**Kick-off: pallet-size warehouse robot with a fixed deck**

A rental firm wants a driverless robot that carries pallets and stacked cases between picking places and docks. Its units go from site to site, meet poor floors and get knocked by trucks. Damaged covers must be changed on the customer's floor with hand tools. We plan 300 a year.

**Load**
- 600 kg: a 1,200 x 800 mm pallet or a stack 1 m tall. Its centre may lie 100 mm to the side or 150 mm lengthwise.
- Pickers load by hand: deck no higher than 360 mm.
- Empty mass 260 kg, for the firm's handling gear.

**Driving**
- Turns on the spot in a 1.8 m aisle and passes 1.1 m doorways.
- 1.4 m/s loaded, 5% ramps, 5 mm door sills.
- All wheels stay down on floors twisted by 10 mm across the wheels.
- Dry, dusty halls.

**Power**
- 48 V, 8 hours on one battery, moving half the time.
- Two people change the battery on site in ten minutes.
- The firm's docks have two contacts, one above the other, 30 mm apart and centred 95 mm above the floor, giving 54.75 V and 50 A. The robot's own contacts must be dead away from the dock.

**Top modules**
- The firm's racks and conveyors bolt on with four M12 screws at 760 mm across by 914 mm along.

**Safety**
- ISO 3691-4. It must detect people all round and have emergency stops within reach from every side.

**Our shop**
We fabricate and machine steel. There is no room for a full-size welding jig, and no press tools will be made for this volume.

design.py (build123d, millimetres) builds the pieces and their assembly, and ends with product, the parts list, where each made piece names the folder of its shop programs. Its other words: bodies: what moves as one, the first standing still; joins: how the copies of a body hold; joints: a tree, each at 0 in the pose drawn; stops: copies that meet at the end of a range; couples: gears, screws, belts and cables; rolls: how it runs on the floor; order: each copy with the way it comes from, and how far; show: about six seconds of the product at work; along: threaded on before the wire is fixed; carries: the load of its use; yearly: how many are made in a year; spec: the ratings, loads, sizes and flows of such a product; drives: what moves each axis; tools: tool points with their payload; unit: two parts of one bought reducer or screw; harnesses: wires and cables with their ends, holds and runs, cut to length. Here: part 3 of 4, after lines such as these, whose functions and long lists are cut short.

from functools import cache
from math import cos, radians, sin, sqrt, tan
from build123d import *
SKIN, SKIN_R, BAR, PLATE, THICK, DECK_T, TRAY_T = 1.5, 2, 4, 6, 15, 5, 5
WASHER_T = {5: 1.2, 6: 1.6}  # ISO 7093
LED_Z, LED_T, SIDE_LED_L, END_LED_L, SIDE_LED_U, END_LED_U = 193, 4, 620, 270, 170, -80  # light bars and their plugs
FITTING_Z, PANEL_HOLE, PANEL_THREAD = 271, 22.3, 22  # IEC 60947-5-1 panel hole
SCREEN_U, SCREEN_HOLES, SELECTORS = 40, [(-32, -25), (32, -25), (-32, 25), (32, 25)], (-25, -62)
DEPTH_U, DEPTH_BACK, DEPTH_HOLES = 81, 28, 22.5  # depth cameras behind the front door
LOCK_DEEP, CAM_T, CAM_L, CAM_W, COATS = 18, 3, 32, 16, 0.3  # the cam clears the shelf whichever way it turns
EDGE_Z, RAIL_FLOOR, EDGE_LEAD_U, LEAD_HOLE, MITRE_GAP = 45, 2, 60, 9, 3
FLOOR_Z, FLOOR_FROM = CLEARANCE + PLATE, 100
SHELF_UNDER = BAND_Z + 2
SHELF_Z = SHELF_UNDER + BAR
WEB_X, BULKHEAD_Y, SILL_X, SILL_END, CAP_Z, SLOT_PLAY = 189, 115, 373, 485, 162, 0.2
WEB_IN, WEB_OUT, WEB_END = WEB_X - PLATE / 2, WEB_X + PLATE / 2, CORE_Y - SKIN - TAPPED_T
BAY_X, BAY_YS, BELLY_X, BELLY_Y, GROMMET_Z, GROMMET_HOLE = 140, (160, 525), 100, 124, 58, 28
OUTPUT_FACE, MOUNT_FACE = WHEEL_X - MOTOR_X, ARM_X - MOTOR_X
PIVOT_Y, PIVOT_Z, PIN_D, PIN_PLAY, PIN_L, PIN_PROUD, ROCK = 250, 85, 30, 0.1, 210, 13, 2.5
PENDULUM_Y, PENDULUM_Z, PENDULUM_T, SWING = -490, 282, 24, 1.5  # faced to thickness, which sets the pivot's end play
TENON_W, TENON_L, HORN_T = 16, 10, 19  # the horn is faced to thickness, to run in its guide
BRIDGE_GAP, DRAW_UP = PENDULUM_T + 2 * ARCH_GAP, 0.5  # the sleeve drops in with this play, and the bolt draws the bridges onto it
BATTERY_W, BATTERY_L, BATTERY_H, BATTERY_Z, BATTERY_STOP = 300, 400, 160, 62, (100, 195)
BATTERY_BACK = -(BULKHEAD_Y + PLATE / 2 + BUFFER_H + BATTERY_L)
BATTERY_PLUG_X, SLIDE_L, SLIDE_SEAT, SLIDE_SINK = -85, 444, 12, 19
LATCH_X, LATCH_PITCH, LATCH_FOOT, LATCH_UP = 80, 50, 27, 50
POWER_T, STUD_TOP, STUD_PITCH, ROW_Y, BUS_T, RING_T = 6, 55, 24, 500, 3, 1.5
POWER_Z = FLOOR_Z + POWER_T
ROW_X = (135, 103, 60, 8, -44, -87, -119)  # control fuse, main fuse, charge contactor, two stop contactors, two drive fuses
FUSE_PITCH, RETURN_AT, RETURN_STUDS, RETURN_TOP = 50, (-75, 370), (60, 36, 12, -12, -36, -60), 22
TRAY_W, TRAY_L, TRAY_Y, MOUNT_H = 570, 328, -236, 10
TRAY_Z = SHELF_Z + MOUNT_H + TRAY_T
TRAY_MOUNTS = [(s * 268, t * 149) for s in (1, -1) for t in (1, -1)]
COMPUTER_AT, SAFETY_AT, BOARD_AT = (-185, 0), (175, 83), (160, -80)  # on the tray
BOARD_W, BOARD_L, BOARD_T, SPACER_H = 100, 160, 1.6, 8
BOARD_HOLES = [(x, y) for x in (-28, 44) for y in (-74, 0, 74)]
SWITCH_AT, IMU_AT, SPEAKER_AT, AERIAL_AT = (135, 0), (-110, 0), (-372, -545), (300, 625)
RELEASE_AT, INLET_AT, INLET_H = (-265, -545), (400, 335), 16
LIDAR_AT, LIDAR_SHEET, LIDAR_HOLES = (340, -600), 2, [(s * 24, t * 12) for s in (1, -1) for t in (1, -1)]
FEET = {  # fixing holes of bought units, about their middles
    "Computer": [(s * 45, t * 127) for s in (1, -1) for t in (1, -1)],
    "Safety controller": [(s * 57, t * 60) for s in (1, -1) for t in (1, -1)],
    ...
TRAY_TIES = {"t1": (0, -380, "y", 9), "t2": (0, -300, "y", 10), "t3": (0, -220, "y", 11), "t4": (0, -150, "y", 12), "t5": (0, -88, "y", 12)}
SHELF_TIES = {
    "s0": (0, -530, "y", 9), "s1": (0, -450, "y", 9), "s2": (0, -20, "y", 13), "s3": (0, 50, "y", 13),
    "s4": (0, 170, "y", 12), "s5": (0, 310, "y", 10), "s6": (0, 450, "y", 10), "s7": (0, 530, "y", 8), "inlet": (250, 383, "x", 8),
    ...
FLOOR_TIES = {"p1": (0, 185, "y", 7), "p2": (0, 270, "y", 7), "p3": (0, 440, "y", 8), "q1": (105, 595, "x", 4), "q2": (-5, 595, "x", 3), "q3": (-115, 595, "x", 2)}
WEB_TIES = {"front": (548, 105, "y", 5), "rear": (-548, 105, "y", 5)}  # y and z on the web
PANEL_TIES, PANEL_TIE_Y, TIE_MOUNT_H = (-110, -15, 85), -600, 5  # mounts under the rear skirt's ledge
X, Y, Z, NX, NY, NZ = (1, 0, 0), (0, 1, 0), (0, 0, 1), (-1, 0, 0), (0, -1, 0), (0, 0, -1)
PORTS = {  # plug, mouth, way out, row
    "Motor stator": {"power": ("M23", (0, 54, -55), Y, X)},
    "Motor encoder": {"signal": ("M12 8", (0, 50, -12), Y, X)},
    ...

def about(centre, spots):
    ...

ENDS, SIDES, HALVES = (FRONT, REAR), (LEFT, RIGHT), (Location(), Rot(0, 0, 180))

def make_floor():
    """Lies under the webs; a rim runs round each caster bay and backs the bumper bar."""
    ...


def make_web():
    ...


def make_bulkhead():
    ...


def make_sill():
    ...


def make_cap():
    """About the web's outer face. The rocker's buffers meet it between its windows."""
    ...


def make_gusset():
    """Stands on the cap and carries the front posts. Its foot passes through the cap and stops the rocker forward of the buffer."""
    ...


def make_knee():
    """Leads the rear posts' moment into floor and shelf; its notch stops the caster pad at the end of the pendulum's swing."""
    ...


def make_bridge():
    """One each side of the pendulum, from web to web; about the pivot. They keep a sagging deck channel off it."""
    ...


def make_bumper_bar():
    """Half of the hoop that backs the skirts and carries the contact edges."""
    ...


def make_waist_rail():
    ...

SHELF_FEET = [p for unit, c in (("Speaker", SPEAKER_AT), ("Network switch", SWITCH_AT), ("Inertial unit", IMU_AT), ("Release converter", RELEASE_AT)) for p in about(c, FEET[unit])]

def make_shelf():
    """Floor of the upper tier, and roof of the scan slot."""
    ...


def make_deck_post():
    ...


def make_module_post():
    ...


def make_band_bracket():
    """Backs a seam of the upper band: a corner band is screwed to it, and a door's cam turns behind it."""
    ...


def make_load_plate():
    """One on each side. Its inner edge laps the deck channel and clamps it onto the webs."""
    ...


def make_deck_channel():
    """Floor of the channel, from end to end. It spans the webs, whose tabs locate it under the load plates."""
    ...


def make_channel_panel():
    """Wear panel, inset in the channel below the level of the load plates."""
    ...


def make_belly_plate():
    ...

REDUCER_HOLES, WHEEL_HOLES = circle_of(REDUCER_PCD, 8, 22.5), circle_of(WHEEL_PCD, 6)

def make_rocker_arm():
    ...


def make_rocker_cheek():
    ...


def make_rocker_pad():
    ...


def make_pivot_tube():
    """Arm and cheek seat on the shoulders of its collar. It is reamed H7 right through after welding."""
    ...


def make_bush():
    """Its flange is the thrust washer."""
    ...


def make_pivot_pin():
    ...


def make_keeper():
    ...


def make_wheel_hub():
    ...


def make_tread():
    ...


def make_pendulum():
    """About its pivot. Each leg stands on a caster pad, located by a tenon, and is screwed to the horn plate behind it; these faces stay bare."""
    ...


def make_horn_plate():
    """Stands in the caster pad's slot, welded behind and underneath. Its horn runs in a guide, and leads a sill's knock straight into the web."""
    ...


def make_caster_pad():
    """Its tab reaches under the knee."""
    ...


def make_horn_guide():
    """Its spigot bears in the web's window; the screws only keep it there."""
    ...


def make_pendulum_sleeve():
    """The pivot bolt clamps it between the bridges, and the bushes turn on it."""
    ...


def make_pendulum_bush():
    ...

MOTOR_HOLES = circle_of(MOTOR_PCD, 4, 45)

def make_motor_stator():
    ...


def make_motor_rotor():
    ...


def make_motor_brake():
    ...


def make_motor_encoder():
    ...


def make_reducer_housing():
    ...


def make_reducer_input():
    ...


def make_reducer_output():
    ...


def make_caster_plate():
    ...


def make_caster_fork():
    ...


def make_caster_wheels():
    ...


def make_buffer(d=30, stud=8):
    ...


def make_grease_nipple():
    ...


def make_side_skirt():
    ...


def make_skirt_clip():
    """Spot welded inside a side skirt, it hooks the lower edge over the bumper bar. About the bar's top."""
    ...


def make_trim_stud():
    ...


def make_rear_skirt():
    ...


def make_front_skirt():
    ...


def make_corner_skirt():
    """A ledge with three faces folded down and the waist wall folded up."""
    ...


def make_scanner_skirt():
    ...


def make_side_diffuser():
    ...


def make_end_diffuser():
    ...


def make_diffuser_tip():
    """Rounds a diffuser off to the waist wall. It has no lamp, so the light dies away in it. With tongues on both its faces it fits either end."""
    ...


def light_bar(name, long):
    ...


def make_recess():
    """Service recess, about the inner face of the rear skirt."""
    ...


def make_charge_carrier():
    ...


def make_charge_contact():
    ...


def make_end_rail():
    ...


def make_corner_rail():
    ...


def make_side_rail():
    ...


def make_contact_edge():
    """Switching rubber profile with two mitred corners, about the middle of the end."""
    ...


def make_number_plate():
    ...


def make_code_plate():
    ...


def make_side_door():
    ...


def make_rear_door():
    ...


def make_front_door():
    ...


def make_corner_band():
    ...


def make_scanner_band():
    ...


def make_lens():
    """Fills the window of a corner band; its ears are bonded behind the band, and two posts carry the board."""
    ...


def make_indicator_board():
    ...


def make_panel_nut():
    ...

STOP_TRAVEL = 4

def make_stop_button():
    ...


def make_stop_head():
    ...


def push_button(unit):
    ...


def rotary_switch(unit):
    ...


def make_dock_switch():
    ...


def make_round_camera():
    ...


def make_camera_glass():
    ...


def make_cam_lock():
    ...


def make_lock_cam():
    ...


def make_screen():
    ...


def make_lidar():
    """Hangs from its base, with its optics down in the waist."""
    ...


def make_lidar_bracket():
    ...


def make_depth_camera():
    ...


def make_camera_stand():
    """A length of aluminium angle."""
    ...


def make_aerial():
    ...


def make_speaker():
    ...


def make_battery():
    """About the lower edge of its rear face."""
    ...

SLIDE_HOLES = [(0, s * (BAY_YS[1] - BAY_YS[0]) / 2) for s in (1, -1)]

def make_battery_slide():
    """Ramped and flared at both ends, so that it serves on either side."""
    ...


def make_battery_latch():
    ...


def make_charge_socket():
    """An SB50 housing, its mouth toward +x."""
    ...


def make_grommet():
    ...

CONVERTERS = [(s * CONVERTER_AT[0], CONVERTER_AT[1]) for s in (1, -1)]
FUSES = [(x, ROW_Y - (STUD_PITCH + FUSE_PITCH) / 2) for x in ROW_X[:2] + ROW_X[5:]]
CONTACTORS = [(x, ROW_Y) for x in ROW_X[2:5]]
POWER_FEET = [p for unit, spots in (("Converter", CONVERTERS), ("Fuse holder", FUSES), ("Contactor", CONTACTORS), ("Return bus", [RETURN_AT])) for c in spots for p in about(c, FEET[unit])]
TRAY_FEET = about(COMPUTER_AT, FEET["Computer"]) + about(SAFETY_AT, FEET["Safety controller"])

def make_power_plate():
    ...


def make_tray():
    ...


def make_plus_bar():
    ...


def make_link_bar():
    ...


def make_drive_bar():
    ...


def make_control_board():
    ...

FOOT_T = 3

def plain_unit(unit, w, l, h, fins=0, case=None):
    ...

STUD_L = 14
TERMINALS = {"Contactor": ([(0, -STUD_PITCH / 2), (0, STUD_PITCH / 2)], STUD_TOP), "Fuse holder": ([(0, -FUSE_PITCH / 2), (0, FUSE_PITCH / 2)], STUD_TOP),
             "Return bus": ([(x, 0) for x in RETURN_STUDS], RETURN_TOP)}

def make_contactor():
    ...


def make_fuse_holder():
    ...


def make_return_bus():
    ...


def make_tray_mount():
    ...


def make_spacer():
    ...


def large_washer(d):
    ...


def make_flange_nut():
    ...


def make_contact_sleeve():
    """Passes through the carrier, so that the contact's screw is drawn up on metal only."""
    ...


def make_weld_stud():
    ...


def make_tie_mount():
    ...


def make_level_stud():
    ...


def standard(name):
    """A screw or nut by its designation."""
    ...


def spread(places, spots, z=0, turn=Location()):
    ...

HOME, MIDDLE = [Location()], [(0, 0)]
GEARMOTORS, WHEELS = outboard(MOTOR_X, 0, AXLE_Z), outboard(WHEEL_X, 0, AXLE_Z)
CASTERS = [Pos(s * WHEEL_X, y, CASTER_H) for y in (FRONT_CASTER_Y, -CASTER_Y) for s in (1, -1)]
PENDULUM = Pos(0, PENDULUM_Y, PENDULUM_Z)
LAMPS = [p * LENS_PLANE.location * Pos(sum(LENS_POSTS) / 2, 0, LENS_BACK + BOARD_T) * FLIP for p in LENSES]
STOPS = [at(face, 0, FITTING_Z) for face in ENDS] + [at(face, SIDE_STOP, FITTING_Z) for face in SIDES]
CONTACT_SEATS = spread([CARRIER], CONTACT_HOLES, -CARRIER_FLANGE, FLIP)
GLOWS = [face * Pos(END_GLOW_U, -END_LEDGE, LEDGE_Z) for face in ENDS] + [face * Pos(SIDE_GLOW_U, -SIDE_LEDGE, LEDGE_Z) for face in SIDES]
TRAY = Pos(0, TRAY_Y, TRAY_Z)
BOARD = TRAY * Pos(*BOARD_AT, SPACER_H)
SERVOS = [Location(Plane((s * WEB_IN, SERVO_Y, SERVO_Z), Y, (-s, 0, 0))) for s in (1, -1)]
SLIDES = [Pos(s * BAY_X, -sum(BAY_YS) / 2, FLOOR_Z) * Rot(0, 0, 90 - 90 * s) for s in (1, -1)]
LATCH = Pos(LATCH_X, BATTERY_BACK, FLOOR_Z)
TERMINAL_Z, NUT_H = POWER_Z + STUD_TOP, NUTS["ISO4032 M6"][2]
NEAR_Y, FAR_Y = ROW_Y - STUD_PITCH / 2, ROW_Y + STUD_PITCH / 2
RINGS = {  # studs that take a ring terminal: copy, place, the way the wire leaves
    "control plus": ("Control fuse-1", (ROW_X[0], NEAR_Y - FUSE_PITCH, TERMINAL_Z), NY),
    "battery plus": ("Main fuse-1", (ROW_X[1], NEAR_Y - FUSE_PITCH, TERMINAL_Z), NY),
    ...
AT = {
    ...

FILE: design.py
    "Aerial": [h * Pos(*AERIAL_AT, SHELF_UNDER) for h in HALVES],
    "Aerial nut": [h * Pos(*AERIAL_AT, SHELF_Z) for h in HALVES],
    "Speaker": [Pos(*SPEAKER_AT, SHELF_Z)], "Network switch": [Pos(*SWITCH_AT, SHELF_Z)], "Inertial unit": [Pos(*IMU_AT, SHELF_Z)],
    "Release converter": [Pos(*RELEASE_AT, SHELF_Z)], "Charge socket": [Pos(*INLET_AT, SHELF_Z)],
    "Shelf screw": spread(HOME, SHELF_FEET, SHELF_Z + FOOT_T),
    "Socket screw": spread(HOME, about(INLET_AT, FEET["Charge socket"]), SHELF_Z + INLET_H),
    "Battery": [Pos(0, BATTERY_BACK, BATTERY_Z)], "Battery slide": SLIDES, "Battery latch": [LATCH],
    "Slide washer": spread(SLIDES, SLIDE_HOLES, SLIDE_SEAT),
    "Slide screw": spread(SLIDES, SLIDE_HOLES, SLIDE_SEAT + WASHER_T[6]),
    "Latch screw": [LATCH * Pos(s * LATCH_PITCH / 2, 0) * p for p in (Pos(0, -LATCH_FOOT, BAR), Pos(0, -BAR, LATCH_UP) * Rot(90, 0, 0)) for s in (1, -1)],
    "Grommet": [Pos(0, s * BULKHEAD_Y, GROMMET_Z) * Rot(90, 0, 0) for s in (1, -1)],
    "Servo drive": SERVOS,
    "Drive screw": spread(SERVOS, FEET["Servo drive"], FOOT_T),
    "Power plate": [Pos(0, 0, FLOOR_Z)],
    "Plate screw": [Pos(s * BAY_X, y, POWER_Z) for s in (1, -1) for y in BAY_YS],
    "Control converter": [Pos(*CONVERTERS[0], POWER_Z)], "Computer converter": [Pos(*CONVERTERS[1], POWER_Z)],
    "Control fuse": [Pos(*FUSES[0], POWER_Z)], "Main fuse": [Pos(*FUSES[1], POWER_Z)], "Drive fuse": spread(HOME, FUSES[2:], POWER_Z),
    "Contactor": spread(HOME, CONTACTORS, POWER_Z), "Return bus": [Pos(*RETURN_AT, POWER_Z)],
    "Power screw": spread(HOME, POWER_FEET, POWER_Z + FOOT_T),
    "Plus bar": [Pos(ROW_X[3], NEAR_Y, TERMINAL_Z)], "Link bar": [Pos(ROW_X[4], FAR_Y, TERMINAL_Z)], "Drive bar": [Pos(ROW_X[6], NEAR_Y, TERMINAL_Z)],
    "Bar nut": spread(HOME, [(x, NEAR_Y) for x in ROW_X[:2] + ROW_X[3:]] + [(x, FAR_Y) for x in ROW_X[3:5]], TERMINAL_Z + BUS_T),
    "Terminal nut": [Pos(x, y, z + RING_T) for _, (x, y, z), _ in RINGS.values()] + spread(CONTACT_SEATS[::3], MIDDLE, WASHER_T[6] + NUT_H + RING_T),
    "Tray": [TRAY * Pos(0, 0, -TRAY_T)],
    "Tray mount": spread([TRAY], TRAY_MOUNTS, -TRAY_T - MOUNT_H),
    "Tray screw": spread([TRAY], TRAY_MOUNTS),
    "Computer": [TRAY * Pos(*COMPUTER_AT)], "Safety controller": [TRAY * Pos(*SAFETY_AT)], "Control board": [BOARD],
    "Unit screw": spread([TRAY], TRAY_FEET, FOOT_T),
    "Spacer": spread([BOARD], BOARD_HOLES, -SPACER_H),
    "Board screw": spread([BOARD], BOARD_HOLES, BOARD_T),
}
FASTENERS = {  # screws that go into metal are bought with a locking patch to DIN 267-28
    "Deck screw": "ISO10642 M6x16", "Belly screw": "ISO10642 M5x10", "Keeper screw": "ISO4762 M6x12", "Motor screw": "ISO4762 M6x20", "Reducer screw": "ISO4762 M6x20",
    "Wheel screw": "ISO4762 M8x25", "Caster screw": "ISO4762 M10x20", "Skirt screw": "ISO7380 M5x10", "Corner screw": "ISO7380 M5x10", "Screen screw": "ISO4762 M3x8",
    "Contact screw": "ISO10642 M6x35", "Contact nut": "ISO4032 M6", "Stud nut": "ISO7040 M5", "Rail screw": "ISO7380 M4x8", "Band screw": "ISO7380 M5x10",
    "Indicator screw": "ISO4762 M3x8", "Cam screw": "ISO7380 M5x8", "Lidar screw": "ISO4762 M4x8", "Camera screw": "ISO4762 M3x8",
    "Stand screw": "ISO4762 M4x8", "Aerial nut": "ISO4035 M12x1", "Shelf screw": "ISO4762 M4x8", "Slide screw": "ISO4762 M6x20", "Latch screw": "ISO4762 M6x10",
    "Drive screw": "ISO4762 M4x8", "Plate screw": "ISO4762 M6x12", "Power screw": "ISO4762 M4x8",
    "Tray screw": "ISO4762 M4x10", "Unit screw": "ISO4762 M4x8", "Board screw": "ISO4762 M3x6", "Socket screw": "ISO4762 M3x20", "Level nut": "ISO4035 M5", "Bracket nut": "ISO7040 M5",
    "Guide screw": "ISO4762 M5x16", "Pendulum nut": "ISO7040 M12",
    "Pendulum bolt": "ISO4762 M12x80", "Horn screw": "ISO4762 M12x40",  # class 10.9, tightened to 100 N m
}


def copies(name, piece=None):
    piece = standard(FASTENERS[name]) if piece is None else piece
    return [place * piece for place in AT[name]]


if __name__ == "__main__":
    assembly = Compound(children=[
        *copies("Floor", make_floor()),  # Floor
        *copies("Web", make_web()),  # Web
        *copies("Bulkhead", make_bulkhead()),  # Bulkhead
        *copies("Sill", make_sill()),  # Sill
        *copies("Cap", make_cap()),  # Cap
        *copies("Gusset", make_gusset()),  # Gusset
        *copies("Knee", make_knee()),  # Knee
        *copies("Bridge", make_bridge()),  # Bridge
        *copies("Pendulum", make_pendulum()),  # Pendulum
        *copies("Pendulum bush", make_pendulum_bush()),  # Pendulum bush
        *copies("Pendulum sleeve", make_pendulum_sleeve()),  # Pendulum sleeve
        *copies("Pendulum bolt"),  # Pendulum bolt
        *copies("Pendulum nut"),  # Pendulum nut
        *copies("Caster pad", make_caster_pad()),  # Caster pad
        *copies("Horn plate", make_horn_plate()),  # Horn plate
        *copies("Horn screw"),  # Horn screw
        *copies("Horn guide", make_horn_guide()),  # Horn guide
        *copies("Guide washer", large_washer(5)),  # Guide washer
        *copies("Guide screw"),  # Guide screw
        *copies("Bumper bar", make_bumper_bar()),  # Bumper bar
        *copies("Waist rail", make_waist_rail()),  # Waist rail
        *copies("Shelf", make_shelf()),  # Shelf
        *copies("Deck post", make_deck_post()),  # Deck post
        *copies("Module post", make_module_post()),  # Module post
        *copies("Band bracket", make_band_bracket()),  # Band bracket
        *copies("Load plate", make_load_plate()),  # Load plate
        *copies("Deck channel", make_deck_channel()),  # Deck channel
        *copies("Channel panel", make_channel_panel()),  # Channel panel
        *copies("Deck screw"),  # Deck screw
        *copies("Belly plate", make_belly_plate()),  # Belly plate
        *copies("Belly screw"),  # Belly screw
        *copies("Rocker arm", make_rocker_arm()),  # Rocker arm
        *copies("Rocker cheek", make_rocker_cheek()),  # Rocker cheek
        *copies("Rocker pad", make_rocker_pad()),  # Rocker pad
        *copies("Pivot tube", make_pivot_tube()),  # Pivot tube
        *copies("Bush", make_bush()),  # Bush
        *copies("Pivot pin", make_pivot_pin()),  # Pivot pin
        *copies("Grease nipple", make_grease_nipple()),  # Grease nipple
        *copies("Keeper", make_keeper()),  # Keeper
        *copies("Keeper screw"),  # Keeper screw
        *copies("Buffer", make_buffer()),  # Buffer
        *copies("Battery buffer", make_buffer(25, 6)),  # Battery buffer
        *copies("Motor stator", make_motor_stator()),  # Motor stator
        *copies("Motor rotor", make_motor_rotor()),  # Motor rotor
        *copies("Reducer housing", make_reducer_housing()),  # Reducer housing
        *copies("Reducer input", make_reducer_input()),  # Reducer input
        *copies("Reducer output", make_reducer_output()),  # Reducer output
        *copies("Motor brake", make_motor_brake()),  # Motor brake
        *copies("Motor encoder", make_motor_encoder()),  # Motor encoder
        *copies("Motor screw"),  # Motor screw
        *copies("Reducer screw"),  # Reducer screw
        *copies("Wheel hub", make_wheel_hub()),  # Wheel hub
        *copies("Tread", make_tread()),  # Tread
        *copies("Wheel screw"),  # Wheel screw
        *copies("Caster plate", make_caster_plate()),  # Caster plate
        *copies("Caster fork", make_caster_fork()),  # Caster fork
        *copies("Caster wheels", make_caster_wheels()),  # Caster wheels
        *copies("Caster screw"),  # Caster screw
        *copies("Side skirt", make_side_skirt()),  # Side skirt
        *copies("Front skirt", make_front_skirt()),  # Front skirt
        *copies("Rear skirt", make_rear_skirt()),  # Rear skirt
        *copies("Corner skirt", make_corner_skirt()),  # Corner skirt
        *copies("Scanner skirt", make_scanner_skirt()),  # Scanner skirt
        *copies("Side diffuser", make_side_diffuser()),  # Side diffuser
        *copies("End diffuser", make_end_diffuser()),  # End diffuser
        *copies("Diffuser tip", make_diffuser_tip()),  # Diffuser tip
        *copies("Side light bar", light_bar("Side light bar", SIDE_LED_L)),  # Side light bar
        *copies("End light bar", light_bar("End light bar", END_LED_L)),  # End light bar
        *copies("Skirt clip", make_skirt_clip()),  # Skirt clip
        *copies("Trim stud", make_trim_stud()),  # Trim stud
        *copies("Skirt screw"),  # Skirt screw
        *copies("Corner screw"),  # Corner screw
        *copies("Number plate", make_number_plate()),  # Number plate
        *copies("Code plate", make_code_plate()),  # Code plate
        *copies("Recess", make_recess()),  # Recess
        *copies("Tie mount", make_tie_mount()),  # Tie mount
        *copies("Screen", make_screen()),  # Screen
        *copies("Screen screw"),  # Screen screw
        *copies("Selector", rotary_switch("Selector")),  # Selector
        *copies("Master switch", rotary_switch("Master switch")),  # Master switch
        *copies("Power button", push_button("Power button")),  # Power button
        *copies("Reset button", push_button("Reset button")),  # Reset button
        *copies("Dock switch", make_dock_switch()),  # Dock switch
        *copies("Charge carrier", make_charge_carrier()),  # Charge carrier
        *copies("Charge contact", make_charge_contact()),  # Charge contact
        *copies("Contact screw"),  # Contact screw
        *copies("Contact sleeve", make_contact_sleeve()),  # Contact sleeve
        *copies("Contact washer", large_washer(6)),  # Contact washer
        *copies("Contact nut"),  # Contact nut
        *copies("Weld stud", make_weld_stud()),  # Weld stud
        *copies("Stud washer", large_washer(5)),  # Stud washer
        *copies("Stud nut"),  # Stud nut
        *copies("End rail", make_end_rail()),  # End rail
        *copies("Corner rail", make_corner_rail()),  # Corner rail
        *copies("Side rail", make_side_rail()),  # Side rail
        *copies("Rail screw"),  # Rail screw
        *copies("Contact edge", make_contact_edge()),  # Contact edge
        *copies("Side door", make_side_door()),  # Side door
        *copies("Front door", make_front_door()),  # Front door
        *copies("Rear door", make_rear_door()),  # Rear door
        *copies("Corner band", make_corner_band()),  # Corner band
        *copies("Scanner band", make_scanner_band()),  # Scanner band
        *copies("Band screw"),  # Band screw
        *copies("Lens", make_lens()),  # Lens
        *copies("Indicator board", make_indicator_board()),  # Indicator board
        *copies("Indicator screw"),  # Indicator screw
        *copies("Cam lock", make_cam_lock()),  # Cam lock
        *copies("Lock cam", make_lock_cam()),  # Lock cam
        *copies("Cam screw"),  # Cam screw
        *copies("Stop button", make_stop_button()),  # Stop button
        *copies("Stop head", make_stop_head()),  # Stop head
        *copies("Round camera", make_round_camera()),  # Round camera
        *copies("Camera glass", make_camera_glass()),  # Camera glass
        *copies("Lock nut", make_panel_nut()),  # Lock nut
        *copies("Stop nut", make_panel_nut()),  # Stop nut
        *copies("Camera nut", make_panel_nut()),  # Camera nut
        *copies("Switch nut", make_panel_nut()),  # Switch nut
        *copies("Lidar bracket", make_lidar_bracket()),  # Lidar bracket
        *copies("Lidar", make_lidar()),  # Lidar
        *copies("Lidar screw"),  # Lidar screw
        *copies("Level stud", make_level_stud()),  # Level stud
        *copies("Level nut"),  # Level nut
        *copies("Bracket nut"),  # Bracket nut
        *copies("Camera stand", make_camera_stand()),  # Camera stand
        *copies("Depth camera", make_depth_camera()),  # Depth camera
        *copies("Camera screw"),  # Camera screw
        *copies("Stand screw"),  # Stand screw
        *copies("Aerial", make_aerial()),  # Aerial
        *copies("Aerial nut"),  # Aerial nut
        *copies("Speaker", make_speaker()),  # Speaker
        *copies("Network switch", plain_unit("Network switch", 70, 110, 32)),  # Network switch
        *copies("Inertial unit", plain_unit("Inertial unit", 40, 40, 20)),  # Inertial unit
        *copies("Release converter", plain_unit("Release converter", 40, 60, 22)),  # Release converter
        *copies("Shelf screw"),  # Shelf screw
        *copies("Charge socket", make_charge_socket()),  # Charge socket
        *copies("Socket screw"),  # Socket screw
        *copies("Battery", make_battery()),  # Battery
        *copies("Battery slide", make_battery_slide()),  # Battery slide
        *copies("Battery latch", make_battery_latch()),  # Battery latch
        *copies("Slide washer", large_washer(6)),  # Slide washer
        *copies("Slide screw"),  # Slide screw
        *copies("Latch screw"),  # Latch screw
        *copies("Grommet", make_grommet()),  # Grommet
        *copies("Servo drive", plain_unit("Servo drive", 140, 92, 35)),  # Servo drive
        *copies("Drive screw"),  # Drive screw
        *copies("Power plate", make_power_plate()),  # Power plate
        *copies("Plate screw"),  # Plate screw
        *copies("Control converter", plain_unit("Control converter", 74, 100, 32, 4, "Converter")),  # Control converter
        *copies("Computer converter", plain_unit("Computer converter", 74, 100, 32, 4, "Converter")),  # Computer converter
        *copies("Control fuse", make_fuse_holder()),  # Control fuse
        *copies("Main fuse", make_fuse_holder()),  # Main fuse
        *copies("Drive fuse", make_fuse_holder()),  # Drive fuse
        *copies("Contactor", make_contactor()),  # Contactor
        *copies("Return bus", make_return_bus()),  # Return bus
        *copies("Power screw"),  # Power screw
        *copies("Plus bar", make_plus_bar()),  # Plus bar
        *copies("Link bar", make_link_bar()),  # Link bar
        *copies("Drive bar", make_drive_bar()),  # Drive bar
        *copies("Bar nut", make_flange_nut()),  # Bar nut
        *copies("Terminal nut", make_flange_nut()),  # Terminal nut
        *copies("Tray", make_tray()),  # Tray
        *copies("Tray mount", make_tray_mount()),  # Tray mount
        *copies("Tray screw"),  # Tray screw
        *copies("Computer", plain_unit("Computer", 130, 240, 52, 20)),  # Computer
        *copies("Safety controller", plain_unit("Safety controller", 100, 162, 45)),  # Safety controller
        *copies("Control board", make_control_board()),  # Control board
        *copies("Unit screw"),  # Unit screw
        *copies("Spacer", make_spacer()),  # Spacer
        *copies("Board screw"),  # Board screw
    ])


# ======== Parts list
def ids(name, *numbers):
    """Names of the copies with these numbers, or of all."""
    return [f"{name}-{n}" for n in numbers or range(1, len(AT[name]) + 1)]


def share(name, k, each):
    """The k-th set of so many copies."""
    return ids(name, *range((k - 1) * each + 1, k * each + 1))


def made(material, finish, *names):
    return {n: {"folder": n.lower().replace(" ", "_"), "material": material, "finish": finish} for n in names}


def bought(name, finish, grams, threads=(), **more):
    return {"bought": name, "finish": finish, "grams": grams, **({"threads": list(threads)} if threads else {}), **more}


PITCH = {3: 0.5, 4: 0.7, 5: 0.8, 6: 1, 8: 1.25, 12: 1, PANEL_THREAD: 1.5}


def threads(male, d, z0, z1, spots=MIDDLE):
    return [{"male": male, "d": d, "pitch": PITCH[d], "from": [x, y, z0], "to": [x, y, z1]} for x, y in spots]


def terminals(unit):
    spots, top = TERMINALS[unit]
    return threads(True, 6, top, top + STUD_L, spots)


GREY, BLACK = "#4b4e51 paint", "#1c1d1f paint"
MOTOR = "servo motor 48 V 750 W 3000 rpm 2.39 Nm, 80 mm flange, with 24 V 4 Nm spring brake and SIL 2 sin/cos encoder"
REDUCER = "planetary reducer size 90 with wheel flange, 20:1, 120 Nm, 6.5 kN radial, sealed"
CASTER = "twin-wheel swivel castor 100 mm, polyurethane, 400 kg"
STOP = "emergency stop switch 22 mm, 2 NC, 24 V 3 A, latching, twist to release"
EYE = "wide-angle USB camera in M22 barrel, 5 V 1 W"
BARREL = threads(True, PANEL_THREAD, 0, -12)
PIECES = {
    **made("mild steel S235", BLACK, "Floor", "Bulkhead", "Sill", "Cap", "Gusset", "Bumper bar", "Waist rail", "Shelf", "Deck post", "Module post", "Band bracket", "Belly plate"),
    **made("structural steel S355", BLACK, "Web", "Knee", "Bridge", "Pendulum", "Horn plate", "Caster pad", "Rocker arm", "Rocker cheek", "Rocker pad", "Pivot tube"),
    **made("structural steel S355", "#a0a2a2 paint", "Load plate"),
    **made("aluminium 6061-T6", BLACK, "Deck channel"),
    **made("aluminium 5052-H32", "#343336 paint", "Channel panel"),
    **made("mild steel S235", "zinc steel", "Keeper", "Battery latch"),
    **made("phosphor bronze", "bronze", "Bush"),
    **made("alloy steel 42CrMo4", "blackened steel", "Pivot pin", "Pendulum sleeve"),
    **made("aluminium 6061-T6", "aluminium", "Wheel hub", "Power plate", "Tray"),
    **made("TPU", "#b8501e plastic", "Tread"),  # polyurethane, 92 Shore A, moulded onto the grooved and primed hub
    **made("steel DC01", GREY, "Side skirt", "Skirt clip", "Front skirt", "Rear skirt", "Corner skirt", "Scanner skirt", "Side door", "Front door", "Rear door", "Corner band", "Scanner band"),
    **made("PC", "#1418ff plastic", "Side diffuser", "End diffuser"),
    **made("PC", "#15188c plastic", "Diffuser tip"),
    **made("acrylic", "#17181a plastic", "Lens"),  # smoked: dark until the lamps shine through
    **made("acrylic", "#2a2c30 plastic", "Number plate"),
    **made("acrylic", "#e4e4e2 plastic", "Code plate"),
    **made("ABS", "black plastic", "Recess"),
    **made("acetal (POM)", "black plastic", "Charge carrier", "Battery slide", "Horn guide"),
    **made("copper", "copper", "Charge contact", "Plus bar", "Link bar", "Drive bar"),
    **made("aluminium 6063-T6", "black anodised aluminium", "End rail", "Corner rail", "Side rail", "Camera stand"),
    **made("aluminium 5052-H32", "black anodised aluminium", "Lidar bracket"),
    **made("FR4", "green plastic", "Control board", "Indicator board"),
    "Motor stator": bought(MOTOR, "black paint", 2000), "Motor rotor": bought(MOTOR, "steel", 800),
    "Motor brake": bought(MOTOR, "aluminium", 600), "Motor encoder": bought(MOTOR, "black plastic", 150),
    "Reducer housing": bought(REDUCER, "steel", 2300, threads(False, 6, 0, 15, MOTOR_HOLES)), "Reducer input": bought(REDUCER, "steel", 250),
    "Reducer output": bought(REDUCER, "steel", 1200, threads(False, 8, OUTPUT_FACE, OUTPUT_FACE - 15, WHEEL_HOLES)),
    "Caster plate": bought(CASTER, "zinc steel", 850), "Caster fork": bought(CASTER, "zinc steel", 1050), "Caster wheels": bought(CASTER, "#b8501e plastic", 1500),
    "Buffer": bought("rubber buffer 30 x 15 with M8 stud", "black rubber", 25, threads(True, 8, 0, -10), material="rubber NR"),
    "Battery buffer": bought("rubber buffer 25 x 15 with M6 stud", "black rubber", 16, threads(True, 6, 0, -10), material="rubber NR"),
    "Pendulum bush": bought("flanged wrapped bush ISO 3547 20 x 23 x 11.5, steel-backed, PTFE-lined", "bronze", 12),
    "Grease nipple": bought("grease nipple DIN 71412 M8", "zinc steel", 4, threads(True, 8, 0, -5.5)),
    "Side light bar": bought("blue LED bar 24 V 7 W, 620 mm, self-adhesive", "#3050ff plastic", 70),
    "End light bar": bought("blue LED bar 24 V 3 W, 270 mm, self-adhesive", "#3050ff plastic", 32),
    "Contact edge": bought("safety contact edge 23 x 20 with clip foot, mitred, 8k2 end resistor", "#3c3e40 rubber", 210, material="rubber EPDM"),
    "Screen": bought("setup touch screen 3.5 inch, CAN, 24 V 2 W", "black plastic", 180, threads(False, 3, 0, 8, SCREEN_HOLES)),
    "Selector": bought("selector switch 22 mm, 2 NO, 60 V 3 A", "black plastic", 35, BARREL),
    "Master switch": bought("selector switch 22 mm, 1 NO, 60 V 3 A", "black plastic", 35, BARREL),
    "Dock switch": bought("coded magnetic proximity switch M22, 1 NO, 24 V 0.1 A", "black plastic", 25, BARREL),
    "Power button": bought("push button switch 22 mm, 2 NO, lit red, 24 V", "#ff3040 plastic", 30, BARREL),
    "Reset button": bought("push button switch 22 mm, stainless, 24 V", "stainless steel", 30, BARREL),
    "Stop button": bought(STOP, "#e0c020 plastic", 40, BARREL), "Stop head": bought(STOP, "#d02830 plastic", 12),
    "Round camera": bought(EYE, "aluminium", 40, BARREL), "Camera glass": bought(EYE, "black plastic", 1),
    "Cam lock": bought("quarter-turn cam lock M22 with two flats, keyed", "chrome", 50, BARREL + threads(False, 5, -LOCK_DEEP - CAM_T + 0.2, -10)),
    "Lock cam": bought("cranked cam 32 mm with lead-in, for 8 mm square", "zinc steel", 22),
    **dict.fromkeys(("Lock nut", "Stop nut", "Camera nut", "Switch nut"), bought("panel nut M22 x 1.5", "zinc steel", 9, threads(False, PANEL_THREAD, 0, 5))),
    "Weld stud": bought("weld stud ISO 13918 PT M5x16", "steel", 2, threads(True, 5, 1, 16), material="mild steel S235"),
    "Tie mount": bought("self-adhesive cable tie mount 20 x 20", "black plastic", 1),
    "Level stud": {"bought": "STUD M5x20"},
    "Trim stud": bought("headed weld stud 8 x 27, head 12", "steel", 12, material="mild steel S235"),
    "Lidar": bought("safety laser scanner 270 degrees, PL d, four field sets on two input pairs, 24 V 6 W", "black plastic", 800, threads(False, 4, 0, -8, LIDAR_HOLES)),
    "Depth camera": bought("stereo depth camera, USB, 5 V 2 W", "black plastic", 75, threads(False, 3, 0, 6, [(-DEPTH_HOLES, 0), (DEPTH_HOLES, 0)])),
    "Aerial": bought("WLAN puck aerial 2.4 and 5 GHz, M12 stud", "black plastic", 30, threads(True, 12, 0, 12)),
    "Speaker": bought("speaker 8 ohm 3 W", "black plastic", 70),
    "Network switch": bought("Ethernet switch 24 V 3 W", "dark grey paint", 260),
    "Inertial unit": bought("inertial unit, CAN, 5 V 0.3 W", "#c05a1e paint", 45),
    "Battery": bought("LiFePO4 battery pack 48 V 60 Ah with BMS protection, thermistor, shunt, fuse, isolating contactor, wake by button or charger, and 2 A standby outlet", "#28406a paint", 28000,
                      [{"male": False, "d": 6, "pitch": 1, "from": [x, 0, FLOOR_Z + LATCH_UP - BATTERY_Z], "to": [x, 12, FLOOR_Z + LATCH_UP - BATTERY_Z]}
                       for x in (LATCH_X - LATCH_PITCH / 2, LATCH_X + LATCH_PITCH / 2)]),
    "Grommet": bought("rubber grommet 28 x 20 for 6 mm plate", "black rubber", 5, material="rubber EPDM"),
    "Servo drive": bought("servo drive 48 V 20 A, 40 A peak, CAN, with isolated 24 V logic supply, precharge, quick stop, safe torque off, encoder loop-through, brake output and forced release inlet", "dark grey paint", 600),
    "Control converter": bought("DC-DC converter 48 V to 24 V 5 A, common negative", "aluminium", 450), "Computer converter": bought("DC-DC converter 48 V to 12 V 5 A, common negative", "aluminium", 450),
    "Release converter": bought("DC-DC converter 48 V to 24 V 1.5 A, isolated", "aluminium", 110),
    "Charge socket": bought("SB50 connector housing, 50 A, with 16 mm2 leads", "grey plastic", 45),
    "Control fuse": bought("stud fuse holder with fuse 58 V 7.5 A", "black plastic", 110, terminals("Fuse holder")),
    "Main fuse": bought("stud fuse holder with fuse 58 V 60 A", "black plastic", 110, terminals("Fuse holder")),
    "Drive fuse": bought("stud fuse holder with slow fuse 58 V 20 A", "black plastic", 110, terminals("Fuse holder")),
    "Contactor": bought("DC contactor 100 A with mirror contact, coil 24 V 2 W with suppressor", "black plastic", 200, terminals("Contactor")),
    "Return bus": bought("insulated bus bar 150 A, six M6 studs", "black plastic", 160, terminals("Return bus")),
    "Computer": bought("fanless navigation and vision computer with WLAN, CAN and audio, 12 V 30 W", "aluminium", 1900),
    "Safety controller": bought("safety controller PL e with two-axis sin/cos speed monitor, 24 V 4 W", "#e0c020 plastic", 500),
    "Tray mount": bought("rubber mount 15 x 10, M4 stud and bush", "black rubber", 6, threads(True, 4, 0, -6) + threads(False, 4, MOUNT_H, 4)),
    **dict.fromkeys(("Slide washer", "Contact washer"), bought("large washer ISO 7093 for M6", "zinc steel", 3)),
    **dict.fromkeys(("Stud washer", "Guide washer"), bought("large washer ISO 7093 for M5", "zinc steel", 1.5)),
    "Contact sleeve": bought("brass spacer sleeve 10 x 6.4 x 10", "brass", 4),
    **dict.fromkeys(("Bar nut", "Terminal nut"), bought("serrated flange nut DIN 6923 M6", "zinc steel", 3, threads(False, 6, 0, 6))),
    "Spacer": bought("hexagon spacer M3 x 8, male and female", "brass", 2, threads(True, 3, 0, -5) + threads(False, 3, SPACER_H, 2)),
    **{name: {"bought": size} for name, size in FASTENERS.items()},
}
for name in ("Band screw", "Deck screw", "Skirt screw", "Corner screw"):
    PIECES[name]["finish"] = "blackened steel"
PIECES["Contact screw"]["finish"] = "brass"

# ======== Bodies, joints and joins
HANDS = {1: "right", 2: "left"}
CASTER_NAMES = {1: "front right", 2: "front left", 3: "rear right", 4: "rear left"}
STOP_NAMES = {1: "front stop", 2: "rear stop", 3: "left stop", 4: "right stop"}
OUTWARD = {1: Y, 2: NY, 3: NX, 4: X}
BODIES, JOINTS, JOINS, LIMITS = {"frame": ["Floor-1"]}, [], [], []


def of(k, *names):
    return [f"{name}-{k}" for name in names]


def hinge(name, on, place, axis, **more):
    JOINTS.append({"name": name, "type": "hinge", "on": on, "moves": name, "at": list(place.position), "axis": axis, **more})


def join(how, first, *others):
    JOINS.extend([first, other, how] for other in others)

for k, hand in HANDS.items():
    rocker = f"{hand} rocker"
    BODIES[rocker] = (of(k, "Rocker arm", "Rocker cheek", "Rocker pad", "Pivot tube", "Reducer housing", "Motor stator", "Motor brake", "Motor encoder", "Caster plate")
                      + share("Bush", k, 2) + share("Buffer", k, 2) + share("Motor screw", k, 4) + share("Reducer screw", k, 8) + share("Caster screw", k, 4))
    BODIES[f"{hand} wheel"] = of(k, "Reducer output", "Wheel hub", "Tread") + share("Wheel screw", k, 6)
    BODIES[f"{hand} rotor"] = of(k, "Motor rotor", "Reducer input")
    hinge(rocker, "frame", AT["Pivot tube"][k - 1], X, range=[-ROCK, ROCK], holds_by="load")  # it swings free, and the floor under wheel and caster sets its angle
    hinge(f"{hand} wheel", rocker, WHEELS[k - 1], X)
    hinge(f"{hand} rotor", rocker, GEARMOTORS[k - 1], X)
    LIMITS += [{"joint": rocker, "at": angle, "between": [buffer, f"Cap-{k}"]} for angle, buffer in zip((ROCK, -ROCK), share("Buffer", k, 2))]
    # MAG fillet welds
    join("weld", f"Web-{k}", *ids("Floor"), *ids("Bulkhead"), *ids("Bridge"), *of(k, "Cap", "Waist rail", "Gusset", "Knee"), "Shelf-1")
    join("weld", *of(k, "Horn plate", "Caster pad"))
    join("weld", *of(k, "Gusset", "Cap"))
    for brace, module_post in zip(of(k, "Knee", "Gusset"), share("Module post", k, 2)):
        join("weld", brace, module_post)
    join("weld", f"Cap-{k}", "Bulkhead-1")
    join("weld", *of(k, "Floor", "Bulkhead"))
    join("weld", f"Sill-{k}", *ids("Bulkhead"), f"Cap-{k}")
    join("weld", f"Bumper bar-{k}", *of(k, "Floor", "Bulkhead"))
    join("weld", f"Waist rail-{k}", *ids("Bulkhead"), "Shelf-1")
    join("weld", "Shelf-1", *of(k, "Bulkhead", "Gusset", "Knee"))
    for plate in of(k, "Rocker arm", "Rocker cheek"):
        join("weld", plate, *of(k, "Pivot tube", "Rocker pad"))
    join("press", f"Pivot tube-{k}", *share("Bush", k, 2))
    join("overmould", *of(k, "Tread", "Wheel hub"))
    join("weld", f"Side skirt-{k}", *share("Skirt clip", k, 2))  # spot welds
    join("weld", f"Side skirt-{k}", *share("Trim stud", k + 1, 4))
    join("snap", f"Side diffuser-{k}", *share("Trim stud", k + 1, 4))
    join("glue", f"Side skirt-{k}", *of(k, "Side light bar", "Number plate"))  # light bars and plates hold by adhesive tape
join("weld", "Shelf-1", *ids("Deck post"), *ids("Module post"), *ids("Band bracket"))
join("press", "Shelf-1", *ids("Level stud"))
BODIES["pendulum"] = ["Pendulum-1", *ids("Pendulum bush"), *ids("Horn plate"), *ids("Horn screw"), *ids("Caster pad"), *ids("Caster plate", 3, 4), *share("Caster screw", 2, 8)]
hinge("pendulum", "frame", PENDULUM, Y, range=[-SWING, SWING], holds_by="load")  # it swings free, and the floor under the rear casters sets its angle
LIMITS += [{"joint": "pendulum", "at": angle, "between": of(k, "Caster pad", "Knee")} for k, angle in zip(HANDS, (-SWING, SWING))]
join("press", "Pendulum-1", *ids("Pendulum bush"))
for k, name in CASTER_NAMES.items():
    BODIES[f"{name} swivel"], BODIES[f"{name} caster"] = of(k, "Caster fork"), of(k, "Caster wheels")
    hinge(f"{name} swivel", f"{HANDS[k]} rocker" if k in HANDS else "pendulum", CASTERS[k - 1], Z)
    hinge(f"{name} caster", f"{name} swivel", AT["Caster wheels"][k - 1], X)
for k, name in STOP_NAMES.items():
    BODIES[name] = of(k, "Stop head")
    JOINTS.append({"name": name, "type": "slide", "on": "frame", "moves": name, "at": list(STOPS[k - 1].position), "axis": OUTWARD[k], "range": [-STOP_TRAVEL, 0],
                   "holds_by": of(k, "Stop head", "Stop button")})
    LIMITS += [{"joint": name, "at": end, "between": of(k, "Stop head", "Stop button")} for end in (-STOP_TRAVEL, 0)]
BANDS, END_SKIRTS = ids("Corner band") + ids("Scanner band"), ["Front skirt-1", "Rear skirt-1"]
DOOR_COPIES = ["Front door-1", "Rear door-1", *ids("Side door")]
for k, skirt in enumerate(END_SKIRTS, 1):
    join("weld", skirt, *share("Weld stud", k, 4), *share("Trim stud", k, 2))  # capacitor-discharge studs leave no mark outside
    join("snap", f"End diffuser-{k}", *share("Trim stud", k, 2))
    join("glue", skirt, f"End light bar-{k}")
join("glue", "Rear skirt-1", *ids("Tie mount"))
join("glue", "Deck channel-1", "Channel panel-1")  # acrylic adhesive film
DIFFUSERS = ids("End diffuser") + ids("Side diffuser")
for k, profile in enumerate(DIFFUSERS, 1):
    join("glue", profile, *share("Diffuser tip", k, 2))
for k, band in enumerate(BANDS, 1):
    join("weld", band, f"Weld stud-{8 + k}")
    join("glue", band, f"Lens-{k}")
for k in range(1, 5):
    join("snap", *of(k, "Contact edge", "End rail", "Corner rail", "Side rail"))
for door, plate in zip(DOOR_COPIES[1:], ids("Code plate")):
    join("glue", door, plate)


# ======== Order of assembly
def put(names, way=None, travel=40, **more):
    return {"put": [names] if isinstance(names, str) else names, **({"from": list(way), "travel": travel} if way else {}), **more}


def place_of(copy):
    name, _, number = copy.rpartition("-")
    return AT[name][int(number) - 1]


def turned_by(place, way):
    return [round(v, 6) for v in (place * Pos(*way)).position - place.position]


def fit(names, way=Z, travel=30):
    """Steps that bring copies in along their own axes."""
    ways = {}
    for copy in names:
        ways.setdefault(tuple(turned_by(place_of(copy), way)), []).append(copy)
    return [put(same, way, travel) for way, same in ways.items()]


def group(name, *steps):
    return {"group": name, "steps": list(steps)}


def hung(name, way):
    """A skirt comes in a little high, and drops behind the edge rails."""
    return put(name, path=[[0, 0, 6], [180 * v for v in way]])


def terminal_steps(charge):
    """The nuts of the power bay come down through the shelf."""
    return [put(nut, path=[[0, 0, 110], [90 - place_of(nut).position.X, 0, 0], [0, 0, 180]]) for name, nut in zip(RINGS, ids("Terminal nut")) if name.startswith("charge") == charge]


def rocker_steps(k):
    out, back, hand = (X, NX)[k - 1], (NX, X)[k - 1], HANDS[k]
    return [
        group(f"{hand} tyred wheel", put(f"Wheel hub-{k}"), put(f"Tread-{k}", in_place="poured")),
        group(f"{hand} drive", put(f"Pivot tube-{k}"), put(f"Rocker arm-{k}", back, 90), put(f"Rocker cheek-{k}", out, 90), put(f"Rocker pad-{k}", Z),
              *fit(share("Bush", k, 2), NZ, 40), *fit(share("Buffer", k, 2)),
              put(of(k, "Reducer housing", "Reducer input", "Reducer output"), back, 80), *fit(share("Reducer screw", k, 8)),
              put(of(k, "Motor stator", "Motor rotor", "Motor brake", "Motor encoder"), back, 50), *fit(share("Motor screw", k, 4)),
              put(f"@{hand} tyred wheel", out, 60), *fit(share("Wheel screw", k, 6)),
              put(of(k, "Caster plate", "Caster fork", "Caster wheels"), NZ), *fit(share("Caster screw", k, 4))),
        put(f"@{hand} drive", NZ, 220), put(f"Pivot pin-{k}", out, 280), put(f"Keeper-{k}", Z, 20), *fit([*share("Keeper screw", k, 2), f"Grease nipple-{k}"]),
    ]


def horn_steps(k):
    """The pad comes up from below and puts its horn through the web, then rises onto the leg's tenon."""
    pad, s = f"{HANDS[k]} caster pad", (1, -1)[k - 1]
    return [group(pad, put(f"Caster pad-{k}"), put(f"Horn plate-{k}", Z, 90)), put(f"@{pad}", path=[[0, 0, -TENON_L - 1], [s * 24, 0, 0], [0, 0, -200]]),
            *fit(share("Horn screw", k, 2), Z, 45),
            *[put(names, path=[[-s * 40, 0, 0], [0, 0, 28], [0, -220, 0]]) for names in (f"Horn guide-{k}", share("Guide washer", k, 2), share("Guide screw", k, 2))]]


def door_steps(k):
    out, eye = OUTWARD[k], of(k - 1, "Round camera", "Camera glass")
    steps = [put(DOOR_COPIES[k - 1]), put(share("Cam lock", k, 2), out), put(of(k, "Stop button", "Stop head"), out, 50), *fit([*share("Lock nut", k, 2), f"Stop nut-{k}"], Z, 45)]
    if k > 1:
        steps.append(put(f"Code plate-{k - 1}", out))
    if k > 2:
        steps += [put(eye, out, 50), *fit([f"Camera nut-{k - 1}"], Z, 45)]
    return [group(f"door {k}", *steps), put(f"@door {k}", out, 60), *fit(share("Lock cam", k, 2), NZ, 12), *fit(share("Cam screw", k, 2), Z, 12)]


def glow_steps(k):
    tips = [put(tip, turned_by(GLOWS[k - 1], way), 20) for tip, way in zip(share("Diffuser tip", k, 2), (X, NX))]
    return [group(f"waist light {k}", put(DIFFUSERS[k - 1]), *tips), put(f"@waist light {k}", OUTWARD[k], 130)]


def band_steps(k):
    inward = turned_by(LAMPS[k - 1], NZ)
    return [group(f"band {k}", put(BANDS[k - 1]), *fit([f"Weld stud-{8 + k}"]), put(f"Lens-{k}", inward, 20), put(f"Indicator board-{k}", inward, 20), *fit(share("Indicator screw", k, 2))),
            put(f"@band {k}", (NY, Y)[k % 2], 200), *fit([f"Stud washer-{8 + k}"], Z, 15), *fit([f"Stud nut-{8 + k}"], Z, 15)]


ORDER = [
    put("Floor-1"), put(ids("Web"), Z), put("Floor-2", NZ), put(ids("Bulkhead"), Z, 300), put(ids("Sill"), Z, 150),
    *[put(f"{name}-{k}", path=[[s * 40, 0, 0], [0, 0, 290]]) for name in ("Cap", "Knee") for k, s in ((1, 1), (2, -1))],
    put(ids("Gusset"), Z, 160), put("Bumper bar-1", NZ), put("Bumper bar-2", NZ), put("Waist rail-1", X, 300), put("Waist rail-2", NX, 300),
    put("Shelf-1", Z, 100), put(ids("Deck post") + ids("Module post") + ids("Band bracket"), Z),
    *[put(f"Bridge-{k}", path=[[0, -s * (BRIDGE_GAP + THICK) / 2, 0], [0, 0, 80]]) for k, s in ((1, 1), (2, -1))],  # welded with a gauge bolted between them
    put(ids("Level stud"), NZ, 25),
    *rocker_steps(1), *rocker_steps(2),
    group("pendulum", put("Pendulum-1"), *fit(ids("Pendulum bush"), NZ), *fit(ids("Pendulum sleeve"), Z, 40)),
    put("@pendulum", Z, 200), *fit(ids("Pendulum bolt"), Z, 90), *fit(ids("Pendulum nut")), *horn_steps(1), *horn_steps(2),
    *[put(of(k, "Caster plate", "Caster fork", "Caster wheels"), NZ, 130) for k in (3, 4)], *fit(share("Caster screw", 2, 8)),
    put("Grommet-1", Y, 15), put("Grommet-2", NY, 15), *fit(ids("Battery buffer")),
    *fit(ids("Servo drive")), *[put(screw, path=[turned_by(place_of(screw), (0, 0, 60)), [0, 0, 260]]) for screw in ids("Drive screw")],
    put("Charge socket-1", Z, 90), *fit(ids("Socket screw")),
    group("power plate", put("Power plate-1"), put(["Control converter-1", "Computer converter-1", "Control fuse-1", "Main fuse-1", "Return bus-1", *ids("Drive fuse"), *ids("Contactor")], Z),
          *fit(ids("Power screw")), put(["Plus bar-1", "Link bar-1", "Drive bar-1"], Z), *fit(ids("Bar nut"))),
    put("@power plate", path=[[0, 0, 28], [0, 580, 0]]), *fit(ids("Plate screw")), *terminal_steps(charge=False),
    put(ids("Battery slide"), path=[[0, 0, 28], [0, -580, 0]]), *fit(ids("Slide washer")), *fit(ids("Slide screw")),
    put("Belly plate-1", NZ), *fit(ids("Belly screw")),
    put(["Speaker-1", "Network switch-1", "Inertial unit-1", "Release converter-1", *ids("Tray mount")], Z, 90), *fit(ids("Shelf screw")),
    group("tray", put("Tray-1"), put(["Computer-1", "Safety controller-1", *ids("Spacer")], Z), put("Control board-1", Z), *fit(ids("Unit screw") + ids("Board screw"))),
    put("@tray", Z, 90), *fit(ids("Tray screw")),  # the signal harness is laid now, in the bare frame
    put("Battery-1", NY, 580), put("Battery latch-1", path=[[0, 0, 28], [0, -180, 0]]), *fit(ids("Latch screw")),
    *fit(ids("End rail"), Y), *fit(ids("Corner rail"), Y), *fit(ids("Side rail"), Y), *fit(ids("Rail screw")),
    put("Contact edge-1", (0.7, 0.7, 0)), put("Contact edge-2", (-0.7, 0.7, 0)), put("Contact edge-3", (-0.7, -0.7, 0)), put("Contact edge-4", (0.7, -0.7, 0)),
    hung("Corner skirt-1", (1, 1, 0)), hung("Corner skirt-2", (-1, -1, 0)), hung("Scanner skirt-1", (-1, 1, 0)), hung("Scanner skirt-2", (1, -1, 0)), *fit(ids("Corner screw")),
    group("front skirt", put("Front skirt-1"), *fit(share("Weld stud", 1, 4) + share("Trim stud", 1, 2)), put("Charge carrier-1", NY), *fit(share("Stud washer", 1, 4)), *fit(share("Stud nut", 1, 4)),
          put(ids("Charge contact"), Y), *fit(ids("Contact screw"), Z, 45), *fit(ids("Contact sleeve")), *fit(ids("Contact washer")), *fit(ids("Contact nut")),
          *fit(ids("Terminal nut")[len(RINGS):]),  # the charge leads go under these on the bench, and come in with the skirt
          put([*of(1, "Round camera", "Camera glass"), "Dock switch-1"], Y, 50), *fit(["Camera nut-1", "Switch nut-5"], Z, 45), put("End light bar-1", Y)),
    hung("@front skirt", Y), *terminal_steps(charge=True),
    group("rear skirt", put("Rear skirt-1"), *fit(share("Weld stud", 2, 4) + share("Trim stud", 2, 2)), put("Recess-1", Y), *fit(share("Stud washer", 2, 4)), *fit(share("Stud nut", 2, 4)),
          put(of(1, "Screen", "Power button", "Reset button", "Master switch", "Selector"), NY, 90), *fit(ids("Screen screw") + share("Switch nut", 1, 4), Z, 40),
          *fit(ids("Tie mount")), put("End light bar-2", NY)),
    hung("@rear skirt", NY),
    *[step for k, out, back in ((1, NX, X), (2, X, NX))
      for step in (group(f"side skirt {k}", put(f"Side skirt-{k}"), put(share("Skirt clip", k, 2), back), put(share("Trim stud", k + 1, 4), out),
                         put(of(k, "Side light bar", "Number plate"), out)), hung(f"@side skirt {k}", out))],
    *fit(ids("Skirt screw")), *[step for k in range(1, 5) for step in glow_steps(k)],
    *[step for k in range(1, 5) for step in band_steps(k)], *fit(ids("Band screw")),
    *[step for k in range(1, 5) for step in door_steps(k)],
    *[put(f"Aerial-{k}", path=[[0, 0, -20], [0, s * 100, 0]]) for k, s in ((1, 1), (2, -1))], *fit(ids("Aerial nut")), *fit(ids("Level nut")),
    *[step for k in (1, 2) for step in (group(f"scanner {k}", put(f"Lidar-{k}"), put(f"Lidar bracket-{k}", Z, 60), *fit(share("Lidar screw", k, 4))), put(f"@scanner {k}", Z, 160))],
    *fit(ids("Bracket nut")),
    *[step for k in (1, 2) for step in (group(f"camera {k}", put(f"Camera stand-{k}"), put(f"Depth camera-{k}", Y), *fit(share("Camera screw", k, 2))),
                                        put(f"@camera {k}", path=[[0, -20, 0], [0, 0, 90]]))],
    *fit(ids("Stand screw")),
    group("channel", put("Deck channel-1"), put("Channel panel-1", Z)), put("@channel", Z), put(ids("Load plate"), Z), *fit(ids("Deck screw")),
]


# ======== Wiring
# Rails:
#   48 V, 60 A fuse: battery plug, main fuse, plus bar; two stop contactors in series feed both servo drives, each through a slow 20 A fuse (18 A, and 36 A for seconds).
#   24 V 5 A and 12 V 5 A: two converters behind the 7.5 A fuse. 12 V feeds the computer, and through its USB the five cameras.
#   24 V is fused on the control board: 2 A safety controller, scanners and contactor coils; 1 A switch and screen; 2 A lights; 0.5 A logic;
#     3 A for the drives' logic, encoders and brakes, which stay alive with the contactors open.
#   5 V 0.5 A from the control board: inertial unit.
# On and off: the master switch enables the battery. One contact of the power button wakes it; the other has the computer shut down and send the battery to sleep.
# Speed: each sin/cos encoder passes through its drive, untouched, to the safety controller, which picks the scanners' fields from both wheels' speed and direction:
#   full speed (1.6 m), slow, turning, and docking at 0.05 m/s, from which the robot stops within the contact edge's 6 mm.
# A scanner's field: quick stop. The motors brake at 1 m/s2 into the battery, and the torque goes off and the brakes set at standstill.
# A stop button, a contact edge or a missed braking ramp: torque off, both contactors open, brakes on. Reset waits for the contactors' mirror contacts.
# Charge, 54.75 V 50 A: front contacts, charge contactor, plus bar. The safety controller feeds its coil only at standstill with the dock switch made, and the control board
#   returns it; the robot does not drive until its mirror contact shows it open. The socket behind the right door goes straight to the plus bar, and wakes a flat battery.
# Brake release: the selector tells the safety controller to keep the torque off, and feeds both brakes from the battery's standby outlet by their own converter,
#   past all contactors, fuses and controllers of the robot. A charger on the socket feeds that outlet too.
# CAN runs from the battery by rear panel, computer, control board and inertial unit to the drives; battery and last drive hold the end resistors.
BOARD_PLUGS = {  # no two have the same number of ways
    "J1": ["+24V", "GND"],
    "J2": ["+24V_SAFE", "GND", "+24V_AUX", "GND", "+24V_AUX", "GND", "SAFE_OK"],
    "J3": ["+24V_LIGHT", "WAIST_N"] * 4,
    "J4": ["+24V_LIGHT", "RIGHT_N", "+24V_LIGHT", "LEFT_N", "+24V_LIGHT", "LEFT_N", "+24V_LIGHT", "RIGHT_N", None],
    "J5": ["CANH", "CANL", "CANH", "CANL", "+5V", "GND"],
    "J6": ["+24V_DRIVE", "GND", "+24V_DRIVE", "GND", "BUTTON", "GND", "+24V_AUX", "GND", "CHARGE_N", "DOCKED"],
}


def plug(copy, port="io", **more):
    place = place_of(copy)
    by, mouth, out, row = PORTS[copy.rpartition("-")[0]][port]
    return {"on": copy, "by": by, "at": list((place * Pos(*mouth)).position), "out": turned_by(place, out), "row": turned_by(place, row), **more}


def inline(by, place, out, mate):
    """One half of a plug pair that lies along its place's x."""
    return {"by": by, "at": list(place.position), "out": turned_by(place, out), "row": Z, "mates": mate}


def ring(name):
    copy, stud, way = RINGS[name]
    return {"on": copy, "by": "ring M6", "at": stud, "out": way, "row": Z}


def contact_ring(k):
    return {"on": f"Contact screw-{k}", "by": "ring M6", "at": list((AT["Contact nut"][k - 1] * Pos(0, 0, NUT_H)).position), "out": NX, "row": NY}


def ties(copy, table, top, turn=1, prefix=""):
    return {prefix + name: {"tie": copy, "at": [turn * x, turn * y, top + high], "along": X if way == "x" else Y} for name, (x, y, way, high) in table.items()}


HOLDS = {
    **ties("Tray-1", TRAY_TIES, TRAY_Z), **ties("Shelf-1", SHELF_TIES, SHELF_Z), **ties("Floor-1", FLOOR_TIES, FLOOR_Z, 1, "f"), **ties("Floor-2", FLOOR_TIES, FLOOR_Z, -1, "b"),
    **{f"{name} drop": {"tie": f"Web-{k}", "at": [s * (WEB_IN - high), y, z], "along": Z} for k, s, (name, (y, z, _, high)) in zip((1, 2), (1, -1), WEB_TIES.items())},
    **{f"m{k}": {"tie": f"Tie mount-{k}", "at": list((p * Pos(0, 0, TIE_MOUNT_H + 4)).position), "along": X} for k, p in enumerate(AT["Tie mount"], 1)},
}


def harness(name, after, ends, runs, wires=(), cables=()):
    stops = {stop for run in runs for stop in (run["via"] if isinstance(run, dict) else run) if isinstance(stop, str)}
    return {"name": name, "after": after, "ends": ends, "holds": {k: v for k, v in HOLDS.items() if k in stops}, "runs": runs, "wires": list(wires), "cables": list(cables)}


def pair(nets, first, a, second, b, size, colours, amps):
    """Two wires on neighbouring pins, from pins a and b on."""
    return [[net, f"{first}.{a + k}", f"{second}.{b + k}", f"{size} {colour}", amps] for k, (net, colour) in enumerate(zip(nets, colours))]


def chain(net, pins, wire, amps=0.05):
    return [[net, a, b, wire, amps] for a, b in zip(pins, pins[1:])]


def loop(net, source, a, contacts, b, wire):
    """From pin a of the source through pins b and b + 1 of each contact, and back to its next pin."""
    starts, stops = [f"{source}.{a}", *[f"{c}.{b + 1}" for c in contacts]], [*[f"{c}.{b}" for c in contacts], f"{source}.{a + 1}"]
    return [[f"{net}{k}", start, stop, wire, 0.02] for k, (start, stop) in enumerate(zip(starts, stops))]


def straight(cores, amps):
    return [[net, str(k), str(k), colour, amps] for k, (net, colour) in enumerate(cores, 1)]


RED_BLACK, RED_BLUE, BROWN_WHITE, HEAVY = ("red", "black"), ("red", "blue"), ("brown", "white"), "16 mm2 flex"
COLOURS = ("white", "brown", "green", "yellow", "grey", "pink", "blue", "red")  # DIN 47100
MOTOR_CORES = straight([("U", "brown"), ("V", "black"), ("W", "grey")], 20) + [["PE", "4", "4", "green-yellow", 0], ["BRAKE+", "5", "5", "red 1.5 mm2", 0.5], ["BRAKE-", "6", "6", "blue 1.5 mm2", 0.5]]
ENCODER_CORES = straight(zip(("SIN+", "SIN-", "COS+", "COS-", "0V", "10V", "DATA+", "DATA-"), COLOURS), 0.1)
LIDAR_CORES = straight(zip(("0V", "24V", "OSSD1", "OSSD2", "FIELD_A1", "FIELD_A2", "FIELD_B1", "FIELD_B2"), COLOURS), 0.25)
LAMP_ENDS, BAR_ENDS = [f"lamp{k}" for k in range(1, 5)], [f"bar{k}" for k in range(1, 5)]
PANEL_PLUG, PANEL_PLUG_AT = "Micro-Fit 2x10", Pos(-172, -612, 80) * Rot(0, 0, 90)
EDGE_PLUG, EDGE_PLUG_AT = "M5 3", [p * Pos(EDGE_LEAD_U + 60, -40) for p in AT["Contact edge"]]  # it passes the holes in rail and bumper bar
PANEL_PAIRS = [  # nets, end and pin in the robot, end and pin on the rear panel, amps; they take the inline plug's pins in turn, after CAN
    (("+24V_AUX", "GND"), "J2", 5, "screen", 1, 0.09), (("+24V_AUX", "GND"), "J6", 7, "power", 5, 0.02), (("+24V_LIGHT", "WAIST_N"), "J3", 3, "bar2", 1, 0.13),
    (("BUTTON", "GND"), "J6", 5, "power", 1, 0.01), (("WAKE_OUT", "WAKE_IN"), "bms", 3, "power", 3, 0.02), (("ENABLE_OUT", "ENABLE_IN"), "bms", 1, "master", 1, 0.02),
    (("RESET_OUT", "RESET_IN"), "x1", 5, "reset", 1, 0.01), (("RELEASE_OUT", "RELEASE_IN"), "x1", 7, "selector", 1, 0.01),
]


def can(first, a, second, b):
    return {"kind": "2x0.14 twisted pair cable", "d": 3, "from": first, "to": second, "cores": [["CANH", str(a), str(b), "yellow", 0.05], ["CANL", str(a + 1), str(b + 1), "green", 0.05]]}


def colours_of(nets):
    return RED_BLACK if nets[0].startswith("+") else BROWN_WHITE


PANEL_ENDS = {"plug": inline(PANEL_PLUG, PANEL_PLUG_AT, NX, "Signal harness.panel"), "screen": plug("Screen-1"), "power": plug("Power button-1"), "reset": plug("Reset button-1"),
              "master": plug("Master switch-1"), "selector": plug("Selector-1"), "bar2": plug("End light bar-2")}
PANEL_WIRES = [
    *[w for k, (nets, _, _, end, pin, amps) in enumerate(PANEL_PAIRS) for w in pair(nets, "plug", 2 * k + 3, end, pin, "AWG24", colours_of(nets), amps)],
    *pair(("STANDBY+", "LIFT_48V"), "plug", 19, "selector", 3, "AWG22", ("orange", "violet"), 0.6),
]
SIGNAL_ENDS = {
    **{port: plug("Computer-1", port) for port in PORTS["Computer"]},
    **{port: plug("Safety controller-1", port) for port in PORTS["Safety controller"]},
    **{f"net {port}": plug("Network switch-1", port) for port in PORTS["Network switch"]},
    **{ref: {"board": "Control board-1", "ref": ref} for ref in BOARD_PLUGS},
    **{end: {"board": copy, "ref": "J1"} for end, copy in zip(LAMP_ENDS, ids("Indicator board"))},
    **{end: plug(copy) for end, copy in zip(BAR_ENDS, ids("End light bar") + ids("Side light bar")) if end not in PANEL_ENDS},
    **{f"edge{k}": inline(EDGE_PLUG, p, X, f"Edge lead {k}.plug") for k, p in enumerate(EDGE_PLUG_AT, 1)},
    **{f"lidar{k} {port}": plug(f"Lidar-{k}", port) for k in (1, 2) for port in PORTS["Lidar"]},
    **{f"{end}{k}": plug(copy, port) for end, name, port in (("depth", "Depth camera", "usb"), ("eye", "Round camera", "usb"), ("aerial", "Aerial", "feed"), ("stop", "Stop button", "io"),
                                                            ("coil", "Contactor", "coil"), ("drive", "Servo drive", "io"), ("monitor", "Servo drive", "monitor")) for k, copy in enumerate(ids(name), 1)},
    "24V": plug("Control converter-1", "out"), "12V": plug("Computer converter-1", "out"), "lift": plug("Release converter-1"), "imu": plug("Inertial unit-1"), "speaker": plug("Speaker-1"),
    "dock": plug("Dock switch-1"), "bms": plug("Battery-1", "signal", after="Battery latch-1"), "panel": inline(PANEL_PLUG, PANEL_PLUG_AT, X, "Rear panel.plug"),
}
